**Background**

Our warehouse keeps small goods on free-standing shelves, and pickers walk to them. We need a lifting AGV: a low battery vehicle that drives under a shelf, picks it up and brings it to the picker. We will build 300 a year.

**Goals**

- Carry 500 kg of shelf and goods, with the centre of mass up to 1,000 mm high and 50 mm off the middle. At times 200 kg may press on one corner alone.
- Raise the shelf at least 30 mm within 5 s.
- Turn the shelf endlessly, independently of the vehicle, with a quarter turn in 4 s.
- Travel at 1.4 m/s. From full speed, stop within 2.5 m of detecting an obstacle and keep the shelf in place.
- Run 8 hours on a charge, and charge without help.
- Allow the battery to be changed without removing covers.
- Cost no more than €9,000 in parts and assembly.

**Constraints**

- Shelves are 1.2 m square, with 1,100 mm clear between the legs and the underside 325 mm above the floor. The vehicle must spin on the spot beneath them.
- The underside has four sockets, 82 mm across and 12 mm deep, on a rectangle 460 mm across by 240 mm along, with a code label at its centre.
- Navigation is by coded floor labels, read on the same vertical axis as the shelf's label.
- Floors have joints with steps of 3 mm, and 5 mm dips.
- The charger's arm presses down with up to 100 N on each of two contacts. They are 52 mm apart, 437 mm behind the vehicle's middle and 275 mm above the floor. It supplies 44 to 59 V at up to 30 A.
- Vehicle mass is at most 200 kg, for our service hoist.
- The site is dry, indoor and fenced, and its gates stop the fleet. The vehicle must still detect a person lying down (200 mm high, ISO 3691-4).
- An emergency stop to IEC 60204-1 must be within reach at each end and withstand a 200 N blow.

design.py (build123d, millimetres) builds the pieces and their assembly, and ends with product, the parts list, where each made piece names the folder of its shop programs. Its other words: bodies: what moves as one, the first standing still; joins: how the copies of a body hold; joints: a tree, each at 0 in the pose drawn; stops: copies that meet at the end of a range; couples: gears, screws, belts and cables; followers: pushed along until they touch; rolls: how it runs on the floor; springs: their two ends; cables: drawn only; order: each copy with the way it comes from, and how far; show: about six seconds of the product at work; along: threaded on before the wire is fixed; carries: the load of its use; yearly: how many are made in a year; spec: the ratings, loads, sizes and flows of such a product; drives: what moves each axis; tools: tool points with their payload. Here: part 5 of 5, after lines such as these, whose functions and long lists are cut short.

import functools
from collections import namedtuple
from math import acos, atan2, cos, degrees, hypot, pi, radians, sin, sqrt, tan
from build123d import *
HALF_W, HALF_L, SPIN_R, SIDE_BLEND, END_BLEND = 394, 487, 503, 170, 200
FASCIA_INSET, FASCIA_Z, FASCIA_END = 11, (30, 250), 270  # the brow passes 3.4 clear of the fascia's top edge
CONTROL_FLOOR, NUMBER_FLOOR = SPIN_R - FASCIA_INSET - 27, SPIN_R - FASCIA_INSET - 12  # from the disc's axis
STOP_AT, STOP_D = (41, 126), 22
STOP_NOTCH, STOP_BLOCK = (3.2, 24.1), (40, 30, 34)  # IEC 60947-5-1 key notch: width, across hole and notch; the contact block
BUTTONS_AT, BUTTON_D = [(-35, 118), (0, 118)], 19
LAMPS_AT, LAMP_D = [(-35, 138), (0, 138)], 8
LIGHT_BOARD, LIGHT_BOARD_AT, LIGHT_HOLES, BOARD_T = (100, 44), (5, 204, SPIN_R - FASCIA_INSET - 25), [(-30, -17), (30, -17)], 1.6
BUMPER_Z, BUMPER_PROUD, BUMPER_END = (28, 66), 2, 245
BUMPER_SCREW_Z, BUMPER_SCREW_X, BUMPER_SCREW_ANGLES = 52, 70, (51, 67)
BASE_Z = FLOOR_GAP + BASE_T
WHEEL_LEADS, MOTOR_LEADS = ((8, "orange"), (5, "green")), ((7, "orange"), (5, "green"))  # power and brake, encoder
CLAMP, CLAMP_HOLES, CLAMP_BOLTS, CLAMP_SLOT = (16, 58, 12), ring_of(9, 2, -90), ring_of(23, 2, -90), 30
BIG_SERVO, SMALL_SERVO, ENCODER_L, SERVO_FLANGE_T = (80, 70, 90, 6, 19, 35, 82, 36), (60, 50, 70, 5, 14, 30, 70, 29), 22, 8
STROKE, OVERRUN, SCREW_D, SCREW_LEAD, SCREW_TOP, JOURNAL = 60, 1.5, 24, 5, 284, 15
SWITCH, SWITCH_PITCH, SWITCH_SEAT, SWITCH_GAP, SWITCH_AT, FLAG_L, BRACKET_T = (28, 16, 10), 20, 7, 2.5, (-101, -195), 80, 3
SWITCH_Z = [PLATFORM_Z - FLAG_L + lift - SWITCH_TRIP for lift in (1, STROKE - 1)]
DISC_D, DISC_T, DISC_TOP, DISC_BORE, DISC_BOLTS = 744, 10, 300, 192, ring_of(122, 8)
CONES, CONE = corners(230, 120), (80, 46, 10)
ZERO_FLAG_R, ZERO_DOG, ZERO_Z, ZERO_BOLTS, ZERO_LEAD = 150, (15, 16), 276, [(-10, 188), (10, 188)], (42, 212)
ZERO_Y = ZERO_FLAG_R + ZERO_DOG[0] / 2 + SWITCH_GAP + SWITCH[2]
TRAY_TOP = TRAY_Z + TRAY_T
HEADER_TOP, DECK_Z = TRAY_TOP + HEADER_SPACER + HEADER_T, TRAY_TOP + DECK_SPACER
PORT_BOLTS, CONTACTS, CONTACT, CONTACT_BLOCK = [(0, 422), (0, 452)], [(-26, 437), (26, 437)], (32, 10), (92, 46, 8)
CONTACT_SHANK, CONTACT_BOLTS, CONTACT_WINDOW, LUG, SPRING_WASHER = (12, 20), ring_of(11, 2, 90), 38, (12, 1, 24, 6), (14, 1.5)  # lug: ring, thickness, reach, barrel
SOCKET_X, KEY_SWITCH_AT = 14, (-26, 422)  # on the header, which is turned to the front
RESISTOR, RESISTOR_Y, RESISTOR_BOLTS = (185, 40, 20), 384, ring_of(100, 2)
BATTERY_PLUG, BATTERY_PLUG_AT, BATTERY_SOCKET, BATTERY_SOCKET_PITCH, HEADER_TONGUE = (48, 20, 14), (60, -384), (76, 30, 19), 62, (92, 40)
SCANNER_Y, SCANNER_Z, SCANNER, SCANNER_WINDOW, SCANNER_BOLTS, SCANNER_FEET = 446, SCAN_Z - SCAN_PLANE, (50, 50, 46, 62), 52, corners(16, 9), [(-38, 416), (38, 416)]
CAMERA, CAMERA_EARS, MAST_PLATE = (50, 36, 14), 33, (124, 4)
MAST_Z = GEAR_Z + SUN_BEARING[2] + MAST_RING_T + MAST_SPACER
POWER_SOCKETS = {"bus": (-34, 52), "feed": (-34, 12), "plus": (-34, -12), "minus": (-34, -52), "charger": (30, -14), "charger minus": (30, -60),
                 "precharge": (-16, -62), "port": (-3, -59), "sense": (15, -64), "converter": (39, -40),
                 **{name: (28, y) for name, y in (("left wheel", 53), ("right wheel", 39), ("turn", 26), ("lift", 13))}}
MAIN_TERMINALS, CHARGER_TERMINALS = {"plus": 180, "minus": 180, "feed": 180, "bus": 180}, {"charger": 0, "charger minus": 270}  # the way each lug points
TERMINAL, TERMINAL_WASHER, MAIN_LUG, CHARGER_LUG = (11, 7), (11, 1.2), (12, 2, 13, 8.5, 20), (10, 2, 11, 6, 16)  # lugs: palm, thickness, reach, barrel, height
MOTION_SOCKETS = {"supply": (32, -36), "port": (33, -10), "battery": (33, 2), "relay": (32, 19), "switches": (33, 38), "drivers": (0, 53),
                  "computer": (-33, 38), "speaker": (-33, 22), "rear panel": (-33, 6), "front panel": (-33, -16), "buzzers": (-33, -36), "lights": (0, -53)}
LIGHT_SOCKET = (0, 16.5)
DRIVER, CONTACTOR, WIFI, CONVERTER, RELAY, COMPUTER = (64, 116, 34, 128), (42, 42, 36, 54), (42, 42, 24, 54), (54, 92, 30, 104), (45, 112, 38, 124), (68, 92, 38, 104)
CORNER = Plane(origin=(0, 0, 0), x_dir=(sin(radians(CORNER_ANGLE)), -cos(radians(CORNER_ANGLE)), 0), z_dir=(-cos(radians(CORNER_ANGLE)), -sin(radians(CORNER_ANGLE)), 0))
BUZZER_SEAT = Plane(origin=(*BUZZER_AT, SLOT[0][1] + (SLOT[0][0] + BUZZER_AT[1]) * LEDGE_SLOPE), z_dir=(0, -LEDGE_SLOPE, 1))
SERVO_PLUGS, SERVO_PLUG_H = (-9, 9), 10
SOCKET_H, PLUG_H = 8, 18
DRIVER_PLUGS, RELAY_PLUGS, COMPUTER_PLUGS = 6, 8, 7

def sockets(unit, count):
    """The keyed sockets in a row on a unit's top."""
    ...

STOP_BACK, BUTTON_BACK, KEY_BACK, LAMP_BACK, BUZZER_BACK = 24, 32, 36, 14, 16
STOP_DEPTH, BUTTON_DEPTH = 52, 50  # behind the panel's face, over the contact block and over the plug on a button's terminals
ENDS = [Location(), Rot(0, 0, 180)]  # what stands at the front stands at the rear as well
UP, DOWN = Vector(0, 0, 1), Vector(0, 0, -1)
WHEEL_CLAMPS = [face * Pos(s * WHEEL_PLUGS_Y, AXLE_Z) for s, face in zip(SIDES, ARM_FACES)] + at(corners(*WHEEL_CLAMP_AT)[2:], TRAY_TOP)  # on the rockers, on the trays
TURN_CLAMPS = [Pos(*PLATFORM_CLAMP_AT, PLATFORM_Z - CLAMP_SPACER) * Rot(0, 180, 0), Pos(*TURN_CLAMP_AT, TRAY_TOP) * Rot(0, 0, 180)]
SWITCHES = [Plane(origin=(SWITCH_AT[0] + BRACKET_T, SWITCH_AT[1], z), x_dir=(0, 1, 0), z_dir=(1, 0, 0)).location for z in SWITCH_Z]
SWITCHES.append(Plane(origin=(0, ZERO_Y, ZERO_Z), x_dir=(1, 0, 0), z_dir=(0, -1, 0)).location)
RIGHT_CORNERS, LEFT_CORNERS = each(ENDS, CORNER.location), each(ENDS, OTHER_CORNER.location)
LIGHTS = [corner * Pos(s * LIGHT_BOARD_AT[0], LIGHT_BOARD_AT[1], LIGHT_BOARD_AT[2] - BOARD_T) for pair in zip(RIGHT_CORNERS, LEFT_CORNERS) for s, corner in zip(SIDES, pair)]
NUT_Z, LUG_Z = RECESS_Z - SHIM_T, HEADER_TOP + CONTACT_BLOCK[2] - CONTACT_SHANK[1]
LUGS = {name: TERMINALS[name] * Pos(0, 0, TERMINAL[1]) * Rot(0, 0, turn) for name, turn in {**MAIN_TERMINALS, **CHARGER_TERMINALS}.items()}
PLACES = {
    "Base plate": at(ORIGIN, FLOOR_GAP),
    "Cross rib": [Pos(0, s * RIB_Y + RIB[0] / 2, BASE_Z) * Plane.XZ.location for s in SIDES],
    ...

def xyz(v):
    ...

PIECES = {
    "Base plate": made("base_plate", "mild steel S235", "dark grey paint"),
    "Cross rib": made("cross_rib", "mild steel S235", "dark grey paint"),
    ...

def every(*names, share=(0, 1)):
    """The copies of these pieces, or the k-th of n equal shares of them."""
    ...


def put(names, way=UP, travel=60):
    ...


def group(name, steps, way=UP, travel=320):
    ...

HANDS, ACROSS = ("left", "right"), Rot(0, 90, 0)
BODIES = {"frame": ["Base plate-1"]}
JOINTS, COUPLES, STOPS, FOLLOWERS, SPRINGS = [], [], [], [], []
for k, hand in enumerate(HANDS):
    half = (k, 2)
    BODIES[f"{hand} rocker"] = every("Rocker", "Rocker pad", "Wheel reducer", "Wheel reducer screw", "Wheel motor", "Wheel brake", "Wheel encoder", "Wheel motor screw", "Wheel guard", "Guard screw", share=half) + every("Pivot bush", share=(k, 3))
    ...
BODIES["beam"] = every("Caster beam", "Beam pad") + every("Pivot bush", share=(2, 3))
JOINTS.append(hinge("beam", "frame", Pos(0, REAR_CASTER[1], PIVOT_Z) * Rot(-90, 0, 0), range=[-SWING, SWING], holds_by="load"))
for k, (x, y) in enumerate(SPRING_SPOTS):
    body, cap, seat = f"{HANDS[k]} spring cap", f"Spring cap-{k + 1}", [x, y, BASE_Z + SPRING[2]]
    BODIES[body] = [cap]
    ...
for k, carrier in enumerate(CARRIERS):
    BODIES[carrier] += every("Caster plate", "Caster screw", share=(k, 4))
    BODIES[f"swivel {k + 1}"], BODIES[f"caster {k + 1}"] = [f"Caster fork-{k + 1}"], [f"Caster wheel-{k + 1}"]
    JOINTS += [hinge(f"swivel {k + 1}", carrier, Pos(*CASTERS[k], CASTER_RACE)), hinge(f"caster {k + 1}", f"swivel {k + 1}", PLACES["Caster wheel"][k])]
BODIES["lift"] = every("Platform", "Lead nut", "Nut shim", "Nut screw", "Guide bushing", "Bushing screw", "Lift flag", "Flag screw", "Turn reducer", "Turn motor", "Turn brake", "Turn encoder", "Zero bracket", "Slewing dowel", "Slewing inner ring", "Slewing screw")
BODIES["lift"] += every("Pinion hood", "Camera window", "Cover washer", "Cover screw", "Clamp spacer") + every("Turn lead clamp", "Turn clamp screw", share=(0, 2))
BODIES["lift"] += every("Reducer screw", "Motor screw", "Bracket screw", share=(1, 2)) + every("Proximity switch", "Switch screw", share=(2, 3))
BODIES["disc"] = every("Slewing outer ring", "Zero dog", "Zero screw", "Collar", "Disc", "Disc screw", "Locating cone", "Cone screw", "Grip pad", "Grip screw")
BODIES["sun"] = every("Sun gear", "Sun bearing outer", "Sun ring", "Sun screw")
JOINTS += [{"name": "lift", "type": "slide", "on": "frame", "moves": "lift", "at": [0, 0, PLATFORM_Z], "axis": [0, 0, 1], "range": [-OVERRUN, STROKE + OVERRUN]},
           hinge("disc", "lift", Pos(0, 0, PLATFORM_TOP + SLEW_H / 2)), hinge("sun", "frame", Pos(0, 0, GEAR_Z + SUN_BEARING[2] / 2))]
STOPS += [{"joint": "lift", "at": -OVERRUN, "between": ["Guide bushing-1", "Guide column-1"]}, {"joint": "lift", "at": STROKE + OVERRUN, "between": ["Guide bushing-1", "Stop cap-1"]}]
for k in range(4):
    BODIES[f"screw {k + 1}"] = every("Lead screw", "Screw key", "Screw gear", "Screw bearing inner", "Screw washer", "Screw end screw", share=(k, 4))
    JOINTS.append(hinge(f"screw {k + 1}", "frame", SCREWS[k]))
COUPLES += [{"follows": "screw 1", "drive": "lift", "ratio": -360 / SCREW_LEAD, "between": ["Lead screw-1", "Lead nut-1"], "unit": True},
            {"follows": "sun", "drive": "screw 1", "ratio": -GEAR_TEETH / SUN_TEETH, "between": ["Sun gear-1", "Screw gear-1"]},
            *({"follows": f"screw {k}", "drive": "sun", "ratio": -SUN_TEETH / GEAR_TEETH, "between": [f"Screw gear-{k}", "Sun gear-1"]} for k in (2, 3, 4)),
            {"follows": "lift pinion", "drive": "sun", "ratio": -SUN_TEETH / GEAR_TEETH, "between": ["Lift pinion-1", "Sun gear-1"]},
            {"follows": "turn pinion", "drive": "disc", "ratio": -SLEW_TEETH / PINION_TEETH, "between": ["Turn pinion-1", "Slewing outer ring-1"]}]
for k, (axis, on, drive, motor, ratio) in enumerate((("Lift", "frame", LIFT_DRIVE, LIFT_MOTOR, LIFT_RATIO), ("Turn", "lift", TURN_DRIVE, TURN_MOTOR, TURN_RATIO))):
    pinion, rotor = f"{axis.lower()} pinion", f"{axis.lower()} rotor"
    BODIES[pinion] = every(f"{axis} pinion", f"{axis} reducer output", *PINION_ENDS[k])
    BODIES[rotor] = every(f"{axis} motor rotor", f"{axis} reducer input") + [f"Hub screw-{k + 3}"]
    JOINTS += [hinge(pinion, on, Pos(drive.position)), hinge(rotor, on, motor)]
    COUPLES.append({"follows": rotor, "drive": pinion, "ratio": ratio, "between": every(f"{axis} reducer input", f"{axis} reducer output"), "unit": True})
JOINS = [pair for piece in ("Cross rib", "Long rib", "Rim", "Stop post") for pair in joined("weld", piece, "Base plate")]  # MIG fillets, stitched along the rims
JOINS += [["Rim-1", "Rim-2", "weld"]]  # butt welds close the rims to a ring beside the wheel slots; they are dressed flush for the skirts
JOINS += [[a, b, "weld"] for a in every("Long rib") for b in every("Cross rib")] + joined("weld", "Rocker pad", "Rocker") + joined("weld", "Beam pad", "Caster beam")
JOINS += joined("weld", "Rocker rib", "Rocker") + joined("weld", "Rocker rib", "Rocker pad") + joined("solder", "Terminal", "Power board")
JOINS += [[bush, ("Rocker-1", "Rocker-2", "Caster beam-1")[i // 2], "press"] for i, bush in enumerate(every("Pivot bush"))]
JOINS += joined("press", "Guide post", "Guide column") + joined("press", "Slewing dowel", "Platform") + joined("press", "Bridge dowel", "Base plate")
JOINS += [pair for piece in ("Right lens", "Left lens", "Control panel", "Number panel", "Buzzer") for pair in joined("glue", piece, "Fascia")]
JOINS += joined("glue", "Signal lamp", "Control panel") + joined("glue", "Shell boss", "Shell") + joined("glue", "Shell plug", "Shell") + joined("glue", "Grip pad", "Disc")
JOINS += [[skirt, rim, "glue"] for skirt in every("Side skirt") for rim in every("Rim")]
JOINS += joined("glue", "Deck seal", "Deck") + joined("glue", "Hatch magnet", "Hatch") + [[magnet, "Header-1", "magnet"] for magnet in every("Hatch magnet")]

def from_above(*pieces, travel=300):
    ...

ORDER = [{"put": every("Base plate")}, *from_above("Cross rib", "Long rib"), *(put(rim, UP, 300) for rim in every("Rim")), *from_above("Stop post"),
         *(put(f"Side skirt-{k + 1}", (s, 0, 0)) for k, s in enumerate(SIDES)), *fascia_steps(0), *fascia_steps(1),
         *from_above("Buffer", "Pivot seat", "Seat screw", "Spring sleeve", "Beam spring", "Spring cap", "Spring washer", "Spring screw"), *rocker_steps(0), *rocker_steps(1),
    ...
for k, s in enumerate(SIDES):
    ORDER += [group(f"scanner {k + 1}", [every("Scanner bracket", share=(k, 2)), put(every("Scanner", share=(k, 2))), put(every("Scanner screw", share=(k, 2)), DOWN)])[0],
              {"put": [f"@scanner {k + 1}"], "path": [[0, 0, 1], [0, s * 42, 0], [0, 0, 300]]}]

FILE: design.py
ORDER += [*from_above("Scanner foot screw", "Brake resistor", "Resistor screw", "Tray spacer"),
          put(every("Power tray", "Control tray", "Driver tray"), UP, 150),
          put(every("Header spacer", "Deck spacer", "Foot spacer", "Board spacer") + every("Wheel lead clamp", "Turn lead clamp", share=(1, 2)), UP, 150),
          *group("power board", [every("Power board"), put(every("Terminal"))], UP, 150),
          put(every("Wheel driver", "Axis driver", "Contactor", "Radio", "Converter", "Safety relay", "Computer", "Speaker", "Tie bar", "Motion board"), UP, 150),
          put(every("Unit screw", "Board screw", "Deck foot") + every("Wheel clamp screw", "Turn clamp screw", share=(1, 2)), UP, 150),
          put(every("Main lug", "Charger lug"), UP, 150), *from_above("Terminal washer", "Terminal screw", travel=150),
          *group("service panel", [every("Header"), put(every("Service socket", "Key switch")), put(every("Key switch nut", "Battery socket"), DOWN), put(every("Socket screw", "Battery socket screw"))]),
          *group("charging port", [every("Port header"), *from_above("Contact block", "Block screw", "Charging contact", travel=60),
                                   *(put(every(piece), DOWN) for piece in ("Contact fixing", "Contact lug", "Contact washer", "Contact screw"))]),
          *from_above("Header stud", "Deck", "Deck seal", "Deck screw"),
          *group("shell", [every("Shell"), put(every("Shell boss", "Shell plug"), DOWN)]), *from_above("Boss sleeve", "Shell screw"),
          *group("hatch", [every("Hatch"), put(every("Hatch magnet"), DOWN)]),
          *from_above("Collar", "Disc", "Disc screw", "Locating cone", "Cone screw", "Grip pad", "Grip screw", travel=60),
          *group("battery", [every("Battery"), put(every("Battery tray"), DOWN), put(every("Battery screw", share=(0, 2)), DOWN)], DOWN, 250), put(every("Battery screw", share=(1, 2)), DOWN),
          *(put(every(piece), DOWN) for piece in ("Catch sleeve", "Battery catch", "Catch screw"))]

# ---------------------------------------------------------------- wiring
POWER_LEVEL, SIGNAL_LEVEL, BEND = 270, 259, 3.8  # heights of the harness over the trays; bend radius in diameters
PIN_PITCH, PANEL_RISER = 2.5, CONTROL_FLOOR - 16
# The leads are laced into one harness and tied to the four tie bars; each is drawn on its own, without ties


def through(body, bends, radius):
    """A run's points and directions: straight from corner to corner, each corner rounded."""
    ways = [(b - a).normalized() for a, b in zip(bends, bends[1:])]
    points = [(bends[0], ways[0])]
    for corner, u, v in zip(bends[1:], ways, ways[1:]):
        back = radius * tan(radians(u.get_angle(v)) / 2)
        points += [(corner - u * back, u), (corner + v * back, v)] if back > 1 else []
    return [[body, xyz(p), xyz(way)] for p, way in [*points, (bends[-1], ways[-1])]]


def cable(d, colour, start, *way, end, on=None):
    """From one tail along the way to another. A corner without a height lies in the harness; with on, the end's tail rides on that body behind a free loop."""
    level = POWER_LEVEL if d > 4 else SIGNAL_LEVEL
    solid = lambda points: [p if isinstance(p, Vector) else Vector(*p, *[level][:3 - len(p)]) for p in points]
    runs = [("frame", [*start, *way]), (on, end[::-1])] if on else [("frame", [*start, *way, *end[::-1]])]
    return {"d": d, "finish": f"{colour} rubber", "through": [p for body, points in runs for p in through(body, solid(points), BEND * d)]}


def tail(place, *points):
    """The corners of a lead from its terminal on, given on the part."""
    return [(place * Pos(*p)).position for p in points]


def risen(points):
    """The tail goes on straight up into the harness."""
    return [*points, tuple(points[-1])[:2]]


def socket(name, copy, unit, count, k, aside=0):
    x, y = sockets(unit, count)[k]
    return risen(tail(PLACES[name][copy], (x + aside, y, unit[2] + SOCKET_H + PLUG_H)))


def board_socket(name, spots, socket_name, pin=0):
    x, y = spots[socket_name]
    along_y = abs(x) > 20
    return risen(tail(PLACES[name][0], (x + pin * (not along_y), y + pin * along_y, BOARD_T)))


def power(name):
    return board_socket("Power board", POWER_SOCKETS, name)


def terminal(name):
    """A lead rises from the barrel of its angled lug."""
    _, _, reach, _, height = MAIN_LUG if name in MAIN_TERMINALS else CHARGER_LUG
    return risen(tail(LUGS[name], (reach, 0, height)))


def motion(name, pin=0):
    return board_socket("Motion board", MOTION_SOCKETS, name, pin * PIN_PITCH)


def wheel_driver(side, k, aside=0):
    return socket("Wheel driver", side, DRIVER, DRIVER_PLUGS, k, aside)


def axis_driver(side, k, aside=0):
    return socket("Axis driver", side, DRIVER, DRIVER_PLUGS, k, aside)


def contactor(copy, k, aside=0):
    return socket("Contactor", copy, CONTACTOR, 3, k, aside)


def relay(k, aside=0):
    return socket("Safety relay", 0, RELAY, RELAY_PLUGS, k, aside)


def computer(k):
    return socket("Computer", 0, COMPUTER, COMPUTER_PLUGS, k)


def lane(x, way=1):
    """Along one side of the lift, to the rear or to the front."""
    return [(x, -way * 90), (x, way * 90)]


def crossing(y, way=1):
    """Across, before or behind the lift, to the left or to the right."""
    return [(-way * 90, y), (way * 90, y)]


def servo_plug(name, copy, servo, k, *more):
    return tail(PLACES[name][copy], *((servo[0] / 2 + SERVO_PLUG_H + x, SERVO_PLUGS[k] + y, 1 - ENCODER_L / 2 + z) for x, y, z in [(0, 0, 0), *more]))


def socket_tail(*points):
    """From the battery's socket, level between the pack and the header."""
    return tail(PLACES["Battery socket"][0], *((x, y, -MAIN_LEAD) for x, y in points))


def battery_cable(x, reach, colour, lug):
    """Over the pack, and down into the lug."""
    start = socket_tail((x, BATTERY_SOCKET[1] / 2), (x, reach))
    return cable(MAIN_LEAD, colour, start, (lug[0].X, lug[0].Y, start[0].Z), end=lug[:1])


def contact(k):
    (x, y), z = CONTACTS[k], LUG_Z + 0.2 - LUG[3] / 2
    return [(x, y - LUG[2], z), (x, 372, z), (x + 60, 322 - 12 * k, POWER_LEVEL)]


def button_tail(k, spot):
    """Out of the plug behind a button, back over it, and up between the tray and the light board."""
    (x, z), back, over = spot, CONTROL_FLOOR - BUTTON_DEPTH, spot[1] + 38
    return risen(tail(RIGHT_CORNERS[k], (x, z, back), (x, z, back - 13), (x, over, back - 13), (x, over, PANEL_RISER)))


def stop_tail(k):
    (x, z), back = STOP_AT, CONTROL_FLOOR - STOP_DEPTH + 3
    return risen(tail(RIGHT_CORNERS[k], (x, z + STOP_BLOCK[1] / 2, back), (x, z + STOP_BLOCK[1] + 2, back), (x, z + STOP_BLOCK[1] + 2, PANEL_RISER)))


def panel_tails(k):
    """The on/off button and the two lamps."""
    return [button_tail(k, BUTTONS_AT[0]), *(risen(tail(RIGHT_CORNERS[k], (x, z + LAMP_D / 2, CONTROL_FLOOR - 10))) for x, z in LAMPS_AT)]


def light_tail(k):
    return risen(tail(LIGHTS[k], (LIGHT_SOCKET[0], LIGHT_SOCKET[1] + 2, BOARD_T + 2.5)))


def end_tail(k, riser, *points):
    """From a part at the front or rear, up beside the tray's inner edge."""
    return risen(tail(ENDS[k], *points, (*riser, points[-1][2])))


def scanner_tail(k, side, riser=-366):
    return end_tail(k, (side * 121, riser), (side * SCANNER[0] / 2, -SCANNER_Y, SCANNER_Z + 26), (side * 121, -SCANNER_Y, SCANNER_Z + 26))


def key_tail(side):
    """The pole on -x goes to the battery's socket, the other to the safety relay."""
    x, y, z = -KEY_SWITCH_AT[0], -KEY_SWITCH_AT[1], HEADER_TOP - KEY_BACK + 8
    return [(x + side * BUTTON_D / 2, y, z), *([(112, y, z), (128, -398, 245), (134, -372, 245)] if side > 0 else [(0, y, z)])]


def resistor_tail(side):
    """The resistor's own lead leaves on -x, its thermal switch's on +x."""
    y, z = RESISTOR_Y - 14, BASE_Z + 13
    return risen([(side * RESISTOR[0] / 2, y, z), (side * 116 - 4, y, z)])


def bumper_tail(k, side):
    return end_tail(k, (side * 121, -378), (0, FASCIA_INSET - HALF_L, BUMPER_SCREW_Z), (0, -450, BUMPER_SCREW_Z), (side * 121, -440, BUMPER_SCREW_Z))


def buzzer_tail(k):
    start, below = tail(BUZZER_SEAT.location, (0, 0, -BUZZER_BACK), (0, 0, -BUZZER_BACK - 30))
    return end_tail(k, (-121, -352), tuple(start), tuple(below), (-121, -420, below.Z))


def camera_tail(z, y):
    return risen([(-CAMERA[0] / 2, 0, z), (-75, 0, z), (-174, y, z)])


def switch_tail(k):
    x, y, z = SWITCH_AT[0] + BRACKET_T + SWITCH[2] / 2, SWITCH_AT[1] - SWITCH[0] / 2, SWITCH_Z[k]
    return risen([(x, y, z), (x, -226, z), (-121, -246 + 6 * k, z)])


MAIN_LEAD = 8  # 16 mm2


def in_clamp(place, k, *heights):
    """Points on the axis of a clamp's hole."""
    return tail(place, *((*CLAMP_HOLES[k], z) for z in heights))


def wheel_cable(side, k):
    """Down through the clamp on the tray, in a level bow that lets the rocker swing, and through the clamp on the rocker to the plug."""
    (d, colour), (x, y, _) = WHEEL_LEADS[k], in_clamp(WHEEL_CLAMPS[2 + side], k, 0)[0]
    plug = servo_plug("Wheel encoder", side, BIG_SERVO, (side + k) % 2) + in_clamp(WHEEL_CLAMPS[side], k, CLAMP[2] + 2)
    return cable(d, colour, wheel_driver(side, 1 + k), (x, y + 75), (x, y), (x, y, plug[0].Z), (x, y + BEND * d + 1, plug[0].Z), end=plug, on=f"{HANDS[side]} rocker")


def lift_cable(k):
    plug, x = servo_plug("Lift encoder", 0, SMALL_SERVO, 1 - k), 16 * k - 100
    return cable(*MOTOR_LEADS[k], axis_driver(1, 1 + k), (x, plug[0].Y), (x, *tuple(plug[0])[1:]), end=plug)


def turn_cable(k):
    """Down through the clamp on the tray, in a hanging loop of 8 diameters' radius, up through the clamp under the platform, and over to the plug."""
    d, colour = MOTOR_LEADS[k]
    plug, (x, y, z) = servo_plug("Turn encoder", 0, SMALL_SERVO, k)[0], in_clamp(TURN_CLAMPS[0], k, CLAMP[2] + 4)[0]
    above, below = in_clamp(TURN_CLAMPS[1], k, CLAMP[2] + 14, z - TRAY_TOP)
    arch = plug.Z + BEND * MOTOR_LEADS[0][0] + 1
    return cable(d, colour, axis_driver(0, 1 + k), (198 - 9 * k, 215), (198 - 9 * k, above.Y + 50), above, below, end=[plug, (plug.X, plug.Y, arch), (x, y, arch), (x, y, z)], on="lift")


def zero_cable():
    """Through the platform, and in a bow to the rear."""
    lead = [*tail(SWITCHES[2], (SWITCH[0] / 2, 0, SWITCH[2] / 2)), (ZERO_LEAD[0], ZERO_Y - SWITCH[2] / 2, ZERO_Z), (*ZERO_LEAD, ZERO_Z), (*ZERO_LEAD, 170), (50, 245, 170)]
    return cable(3, "grey", axis_driver(0, 5), (110, 340), (110, 340, 170 + STROKE / 2), end=lead, on="lift")


# Rails
#   51.2 V, 50 A steady and 110 A at the drives' peak: battery (own fuse) -> its socket -> screw terminals of the power board and studs of the drive contactor, in 16 mm2.
#     One pole of the key switch under the hatch is wired straight into the key loop of the battery's manager: while it is open the poles are dead, whatever the buttons or the controller do.
#     With the key at run, a press on either on/off button pulls WAKE low, and the manager latches itself on. The controller reads the same line: at the next press it parks, and tells the manager over CAN to switch off.
#     Fused on the board: converter 7.5 A; charger 30 A, through the charging contactor to the two contacts.
#     The contacts also feed the converter through a 5 A fuse and a diode, so the charger or a service pack wakes a robot whose battery is flat.
#     The controller measures the contacts' voltage behind that fuse, and asks for the charging contactor only at 44 to 59 V of the right polarity.
#     The safety relay works that contactor's coil, at standstill only, and gives the drives no torque until its mirror contact shows it open and the contacts read dead: a robot with live contacts stays under the charger's arm.
#   51.2 V bus behind the drive contactor: wheel drivers 40 A each (48 A for 3 s at peak), lift and turn drivers 15 A each (orange twin cables).
#     A relay on the board charges the bus through 47 ohm for 1 s before the contactor closes. Above 62 V the right wheel driver's chopper switches in the brake resistor: 1.9 kW against the 1.1 kW of a laden emergency stop.
#     The resistor's thermal switch lies in series with the drive contactor's coil: a shorted chopper cuts the bus off within half a minute, and the safety relay then holds it off.
#   24 V, 8 A: converter -> motion board, fused 7 A; from there computer, drivers' logic, lamps, switches and the safety relay, which feeds scanners, both contactors and brakes.
# Motors: each has an orange cable (three phases, earth, and the brake from the driver's brake output) and a green one (encoder) to its own driver.
#   The drivers hang on one CAN line with their logic's 24 V (violet) from the motion board; the safety relay and the battery's manager are on that bus too.
# Stop chain (yellow): each stop button, bumper, scanner and reset button has an input of its own at the safety relay, and both wheel drivers repeat their encoders' signals to it.
#   With the lift down, or at up to 0.3 m/s, a bumper or stop button takes the torque off at once: the four brakes fall in within 0.05 s and stop the laden robot at 1 m/s2, and the contactor drops.
#   With the lift up and faster, it is a stop of IEC 60204-1 category 1: the relay opens the wheel drivers' quick-stop inputs, and they brake at 1 m/s2 whatever the shelf weighs.
#     Torque off, brakes and contactor follow at standstill, as soon as a wheel lags that ramp by 0.1 s, or after 1.7 s at the latest.
#   After either, only a reset button re-arms the contactor, if the mirror contact shows that it has opened.
#   At a scanner's stop the drivers ramp down at 1 m/s2. The relay watches the ramp, and lets the brakes fall in at standstill, or as soon as a wheel lags it by 0.1 s. The robot goes on when the field is free.
#   The relay picks the field by the wheels' speed and direction. At 1.57 m/s it is 2 m long: 0.24 for 0.15 s of response, 1.23 of ramp, 0.24 if the brakes have to take over, 0.04 of set-back and 0.1 of allowance make 1.85.
#   At 0.3 m/s, under a shelf, it is 0.3 m long (0.28 needed). It is muted only for the last 0.3 m of docking, at a watched 0.08 m/s: there the bumper stops the robot in 7 mm, within its own 8 of travel.
#   The scanners are obstacle scanners: the robot works in a fenced area whose gates stop the fleet.
#   With the key at release, its other pole tells the relay, which keeps the torque off and opens the wheel brakes, so that the robot can be pushed.
# Sensors: lift's two limit switches -> motion board; disc's zero switch -> turn driver; both cameras, both scanners (warning fields, to slow down early), radio and service socket -> computer (blue).
# Motion board's outputs: signal lamps, corner lights, buzzers, speaker.
CABLES = [
    battery_cable(-16, 82, "red", terminal("plus")),
    battery_cable(6, 52, "black", terminal("minus")),
    cable(MAIN_LEAD, "red", terminal("feed"), end=contactor(0, 0)),
    cable(MAIN_LEAD, "red", contactor(0, 2), end=terminal("bus")),
    cable(5, "orange", power("converter"), (262, -290), end=socket("Converter", 0, CONVERTER, 2, 0)),
    cable(7, "orange", power("left wheel"), *lane(250), end=wheel_driver(0, 0)),
    cable(6, "orange", power("turn"), (208, -215), *lane(208), end=axis_driver(0, 0)),
    cable(7, "orange", power("right wheel"), *crossing(-254, -1), (-200, -222), *lane(-250), end=wheel_driver(1, 0)),
    cable(6, "orange", power("lift"), *crossing(-262, -1), (-194, -236), *lane(-194), end=axis_driver(1, 0)),
    cable(5, "red", terminal("charger"), (226, -270), *lane(230), end=contactor(1, 0)),
    cable(5, "red", contactor(1, 2, 4), (168, 250), end=contact(1)),
    cable(5, "black", terminal("charger minus"), (240, -270), *lane(200), (164, 245), end=contact(0)),
    cable(4, "red", power("port"), (246, -300), *lane(216), end=contactor(1, 2, -4)),
    cable(5, "orange", wheel_driver(1, 5), (-215, 365), end=resistor_tail(-1)),
    cable(3, "yellow", contactor(0, 1, 4), (262, -215), *lane(243), (160, 300), end=resistor_tail(1)),
    cable(4, "red", socket("Converter", 0, CONVERTER, 2, 1), (170, -245), *crossing(-266, -1), (-125, -272), end=motion("supply")),
    *(lead for k in range(2) for lead in (wheel_cable(0, k), wheel_cable(1, k), lift_cable(k), turn_cable(k))),
    cable(4, "violet", motion("drivers"), *lane(-258), (-250, 230), end=wheel_driver(1, 3, 5)),
    cable(4, "violet", wheel_driver(1, 3, -5), end=axis_driver(1, 3, -5)),
    cable(4, "violet", axis_driver(1, 3, 5), *crossing(290), end=axis_driver(0, 3, -5)),
    cable(4, "violet", axis_driver(0, 3, 5), end=wheel_driver(0, 3)),
    cable(4, "violet", socket_tail((-BATTERY_SOCKET[0] / 2, 8), (-70, 8), (-110, 60)), (-135, -300), end=motion("battery")),
    cable(5, "violet", motion("relay"), *crossing(-274), (190, -240), end=relay(7)),
    cable(3, "grey", socket_tail((-BATTERY_SOCKET[0] / 2, -6), (-60, -6)), end=key_tail(-1)),
    cable(3, "yellow", relay(6, -4), (150, -340), end=key_tail(1)),
    cable(3, "yellow", relay(6, 4), (200, -290), end=power("precharge")),
    cable(4, "yellow", relay(3), end=contactor(0, 1, -4)),
    cable(4, "yellow", relay(1, -4), *lane(222), end=contactor(1, 1)),
    cable(5, "yellow", relay(2), *lane(258), (305, 215), end=wheel_driver(0, 4, 5)),
    cable(5, "yellow", wheel_driver(0, 4, -5), end=axis_driver(0, 4, 5)),
    cable(5, "yellow", axis_driver(0, 4, -5), *crossing(300, -1), end=axis_driver(1, 4, 5)),
    cable(5, "yellow", axis_driver(1, 4, -5), end=wheel_driver(1, 4)),
    cable(4, "yellow", relay(4, -5), (240, -240), (150, -355), *crossing(-360, -1), (-170, -372), end=stop_tail(0)),
    cable(3, "yellow", relay(4), (244, -243), (152, -360), *crossing(-365, -1), (-200, -352), end=button_tail(0, BUTTONS_AT[1])),
    cable(3, "yellow", relay(4, 5), (252, -245), (175, -356), end=bumper_tail(0, 1)),
    cable(4, "yellow", relay(5), (236, -240), (165, -352), end=scanner_tail(0, 1)),
    cable(4, "yellow", relay(0, -5), (284, -170), *lane(278), (240, 300), end=stop_tail(1)),
    cable(3, "yellow", relay(0), (288, -166), *lane(282), (246, 300), end=button_tail(1, BUTTONS_AT[1])),
    cable(3, "yellow", relay(0, 5), (280, -174), *lane(266), (236, 296), (175, 368), end=bumper_tail(1, -1)),
    cable(4, "yellow", relay(1, 4), *lane(272), (232, 290), (165, 360), end=scanner_tail(1, -1)),
    *(cable(3, "grey", motion("switches", 2 * k - 1), end=switch_tail(k)) for k in range(2)),
    zero_cable(),
    cable(4, "grey", motion("computer"), end=computer(3)),
    cable(4, "blue", computer(6), (-215, -100), end=camera_tail(MAST_Z + 22, -62)),
    cable(4, "blue", computer(5), (-240, -200), (-205, -112), end=camera_tail(MAST_Z - 20, -74)),
    cable(4, "blue", computer(4), (-258, -200), *lane(-268), (-240, 320), (-190, 378), end=scanner_tail(1, 1, -381)),
    cable(4, "blue", computer(2), (-305, -225), *lane(-276), end=socket("Radio", 0, WIFI, 2, 0)),
    cable(4, "blue", computer(1), (-245, -345), (-170, -378), end=scanner_tail(0, -1, -380)),
    cable(4, "blue", computer(0), (-250, -356), (-110, -376, 267), end=tail(PLACES["Service socket"][0], (-22, 0, 10), (-62, 0, 10), (-68, 35, 10))),
    cable(3, "grey", motion("speaker"), (-200, -200), end=risen(tail(PLACES["Speaker"][0], (25, 0, 14), (42, 0, 14)))),
    cable(3, "grey", motion("port"), *crossing(-280), (180, -330), end=power("sense")),
    *(cable(3, "grey", motion("front panel", 1.5 * (pin - 1)), end=lead) for pin, lead in enumerate(panel_tails(0))),
    *(cable(3, "grey", motion("rear panel", 1.5 * (pin - 1)), *lane(-236 + 4 * pin), (-160 + 3 * pin, 262 - 4 * pin), *crossing(270 - 4 * pin), (225, 315 - 4 * pin), end=lead) for pin, lead in enumerate(panel_tails(1))),
    cable(4, "white", motion("lights", -3), end=light_tail(0)),
    cable(4, "white", motion("lights", 3), (-150, -352), *crossing(-352), (200, -356), end=light_tail(1)),
    cable(4, "white", motion("lights", 1), *lane(-206), (-162, 240), *crossing(278), (215, 330), end=light_tail(2)),
    cable(4, "white", motion("lights", -1), *lane(-212), (-236, 300), end=light_tail(3)),
    cable(3, "grey", motion("buzzers", -1), end=buzzer_tail(0)),
    cable(3, "grey", motion("buzzers", 1), *lane(-218), (-165, 246), (-90, 284), (60, 284), end=buzzer_tail(1)),
]

PAYLOAD = 500
product = {
    "name": "Warehouse lifting AGV",
    "yearly": 300,
    "pieces": PIECES,
    "bodies": BODIES,
    "joins": JOINS,
    "joints": JOINTS,
    "stops": STOPS,
    "couples": COUPLES,
    "followers": FOLLOWERS,
    "springs": SPRINGS,
    "drives": [
        # 2.39 N m x 20 x 0.92; 900 degrees a second are 1.57 m/s
        *({"joint": f"{hand} wheel", "by": every("Wheel motor", "Wheel motor rotor", share=(k, 2)), "rated": 44, "peak": 130, "speed": 900, "brake": True} for k, hand in enumerate(HANDS)),
        # 1.27 N m x 14 x 0.91 on screws of 5 lead and 35% efficiency; the stroke takes 3.4 s
        {"joint": "lift", "by": every("Lift motor", "Lift motor rotor"), "rated": 7000, "peak": 14000, "speed": 17.8, "brake": True},
        # 40 N m at the pinion, limited to 64 at most, x 6 x 0.97; a quarter turn of a full shelf in 3 s takes 80. The brake's 1.3 N m x 240 stop that shelf in 14 degrees.
        {"joint": "disc", "by": every("Turn motor", "Turn motor rotor"), "rated": 230, "peak": 370, "speed": 75, "brake": True},
    ],
    "tools": [{"on": "Disc-1", "at": [0, 0, DISC_TOP], "payload_kg": PAYLOAD}],
    "rolls": {"along": [0, -1, 0], "wheels": [[f"{hand} wheel", f"Tyre-{k + 1}"] for k, hand in enumerate(HANDS)] + [[f"caster {k}", f"Caster wheel-{k}"] for k in (1, 2, 3, 4)]},
    "carries": [{"on": ["Disc-1"], "newtons": PAYLOAD * 9.81}],
    "cables": CABLES,
    "order": ORDER,
    "show": [{"move": {"roll": 500}, "seconds": 1.2}, {"move": {"lift": STROKE}, "light": True, "seconds": 1.5}, {"move": {"disc": 90}, "seconds": 1.3},
             {"move": {"roll": 0}, "seconds": 1.2}, {"move": {"lift": 0}, "seconds": 1.3}],
    "spec": {"size": [2 * (HALF_L + BUMPER_PROUD), 2 * (HALF_W + BUMPER_PROUD), DISC_TOP + CONE[2]], "grams": 172000, "volts": 51.2, "run_hours": 8,
             # A palm on the stop button, a hand leaning on the brow, and a shelf loaded to one corner
             "loads": [{"on": "Stop button-1", "newtons": 200, "way": xyz(-CORNER.z_dir)}, {"on": "Shell-1", "newtons": 300, "way": xyz(DOWN), "at": [120, -430, 287]},
                       {"on": "Grip pad-1", "newtons": 0.4 * PAYLOAD * 9.81, "way": xyz(DOWN)}]},
}
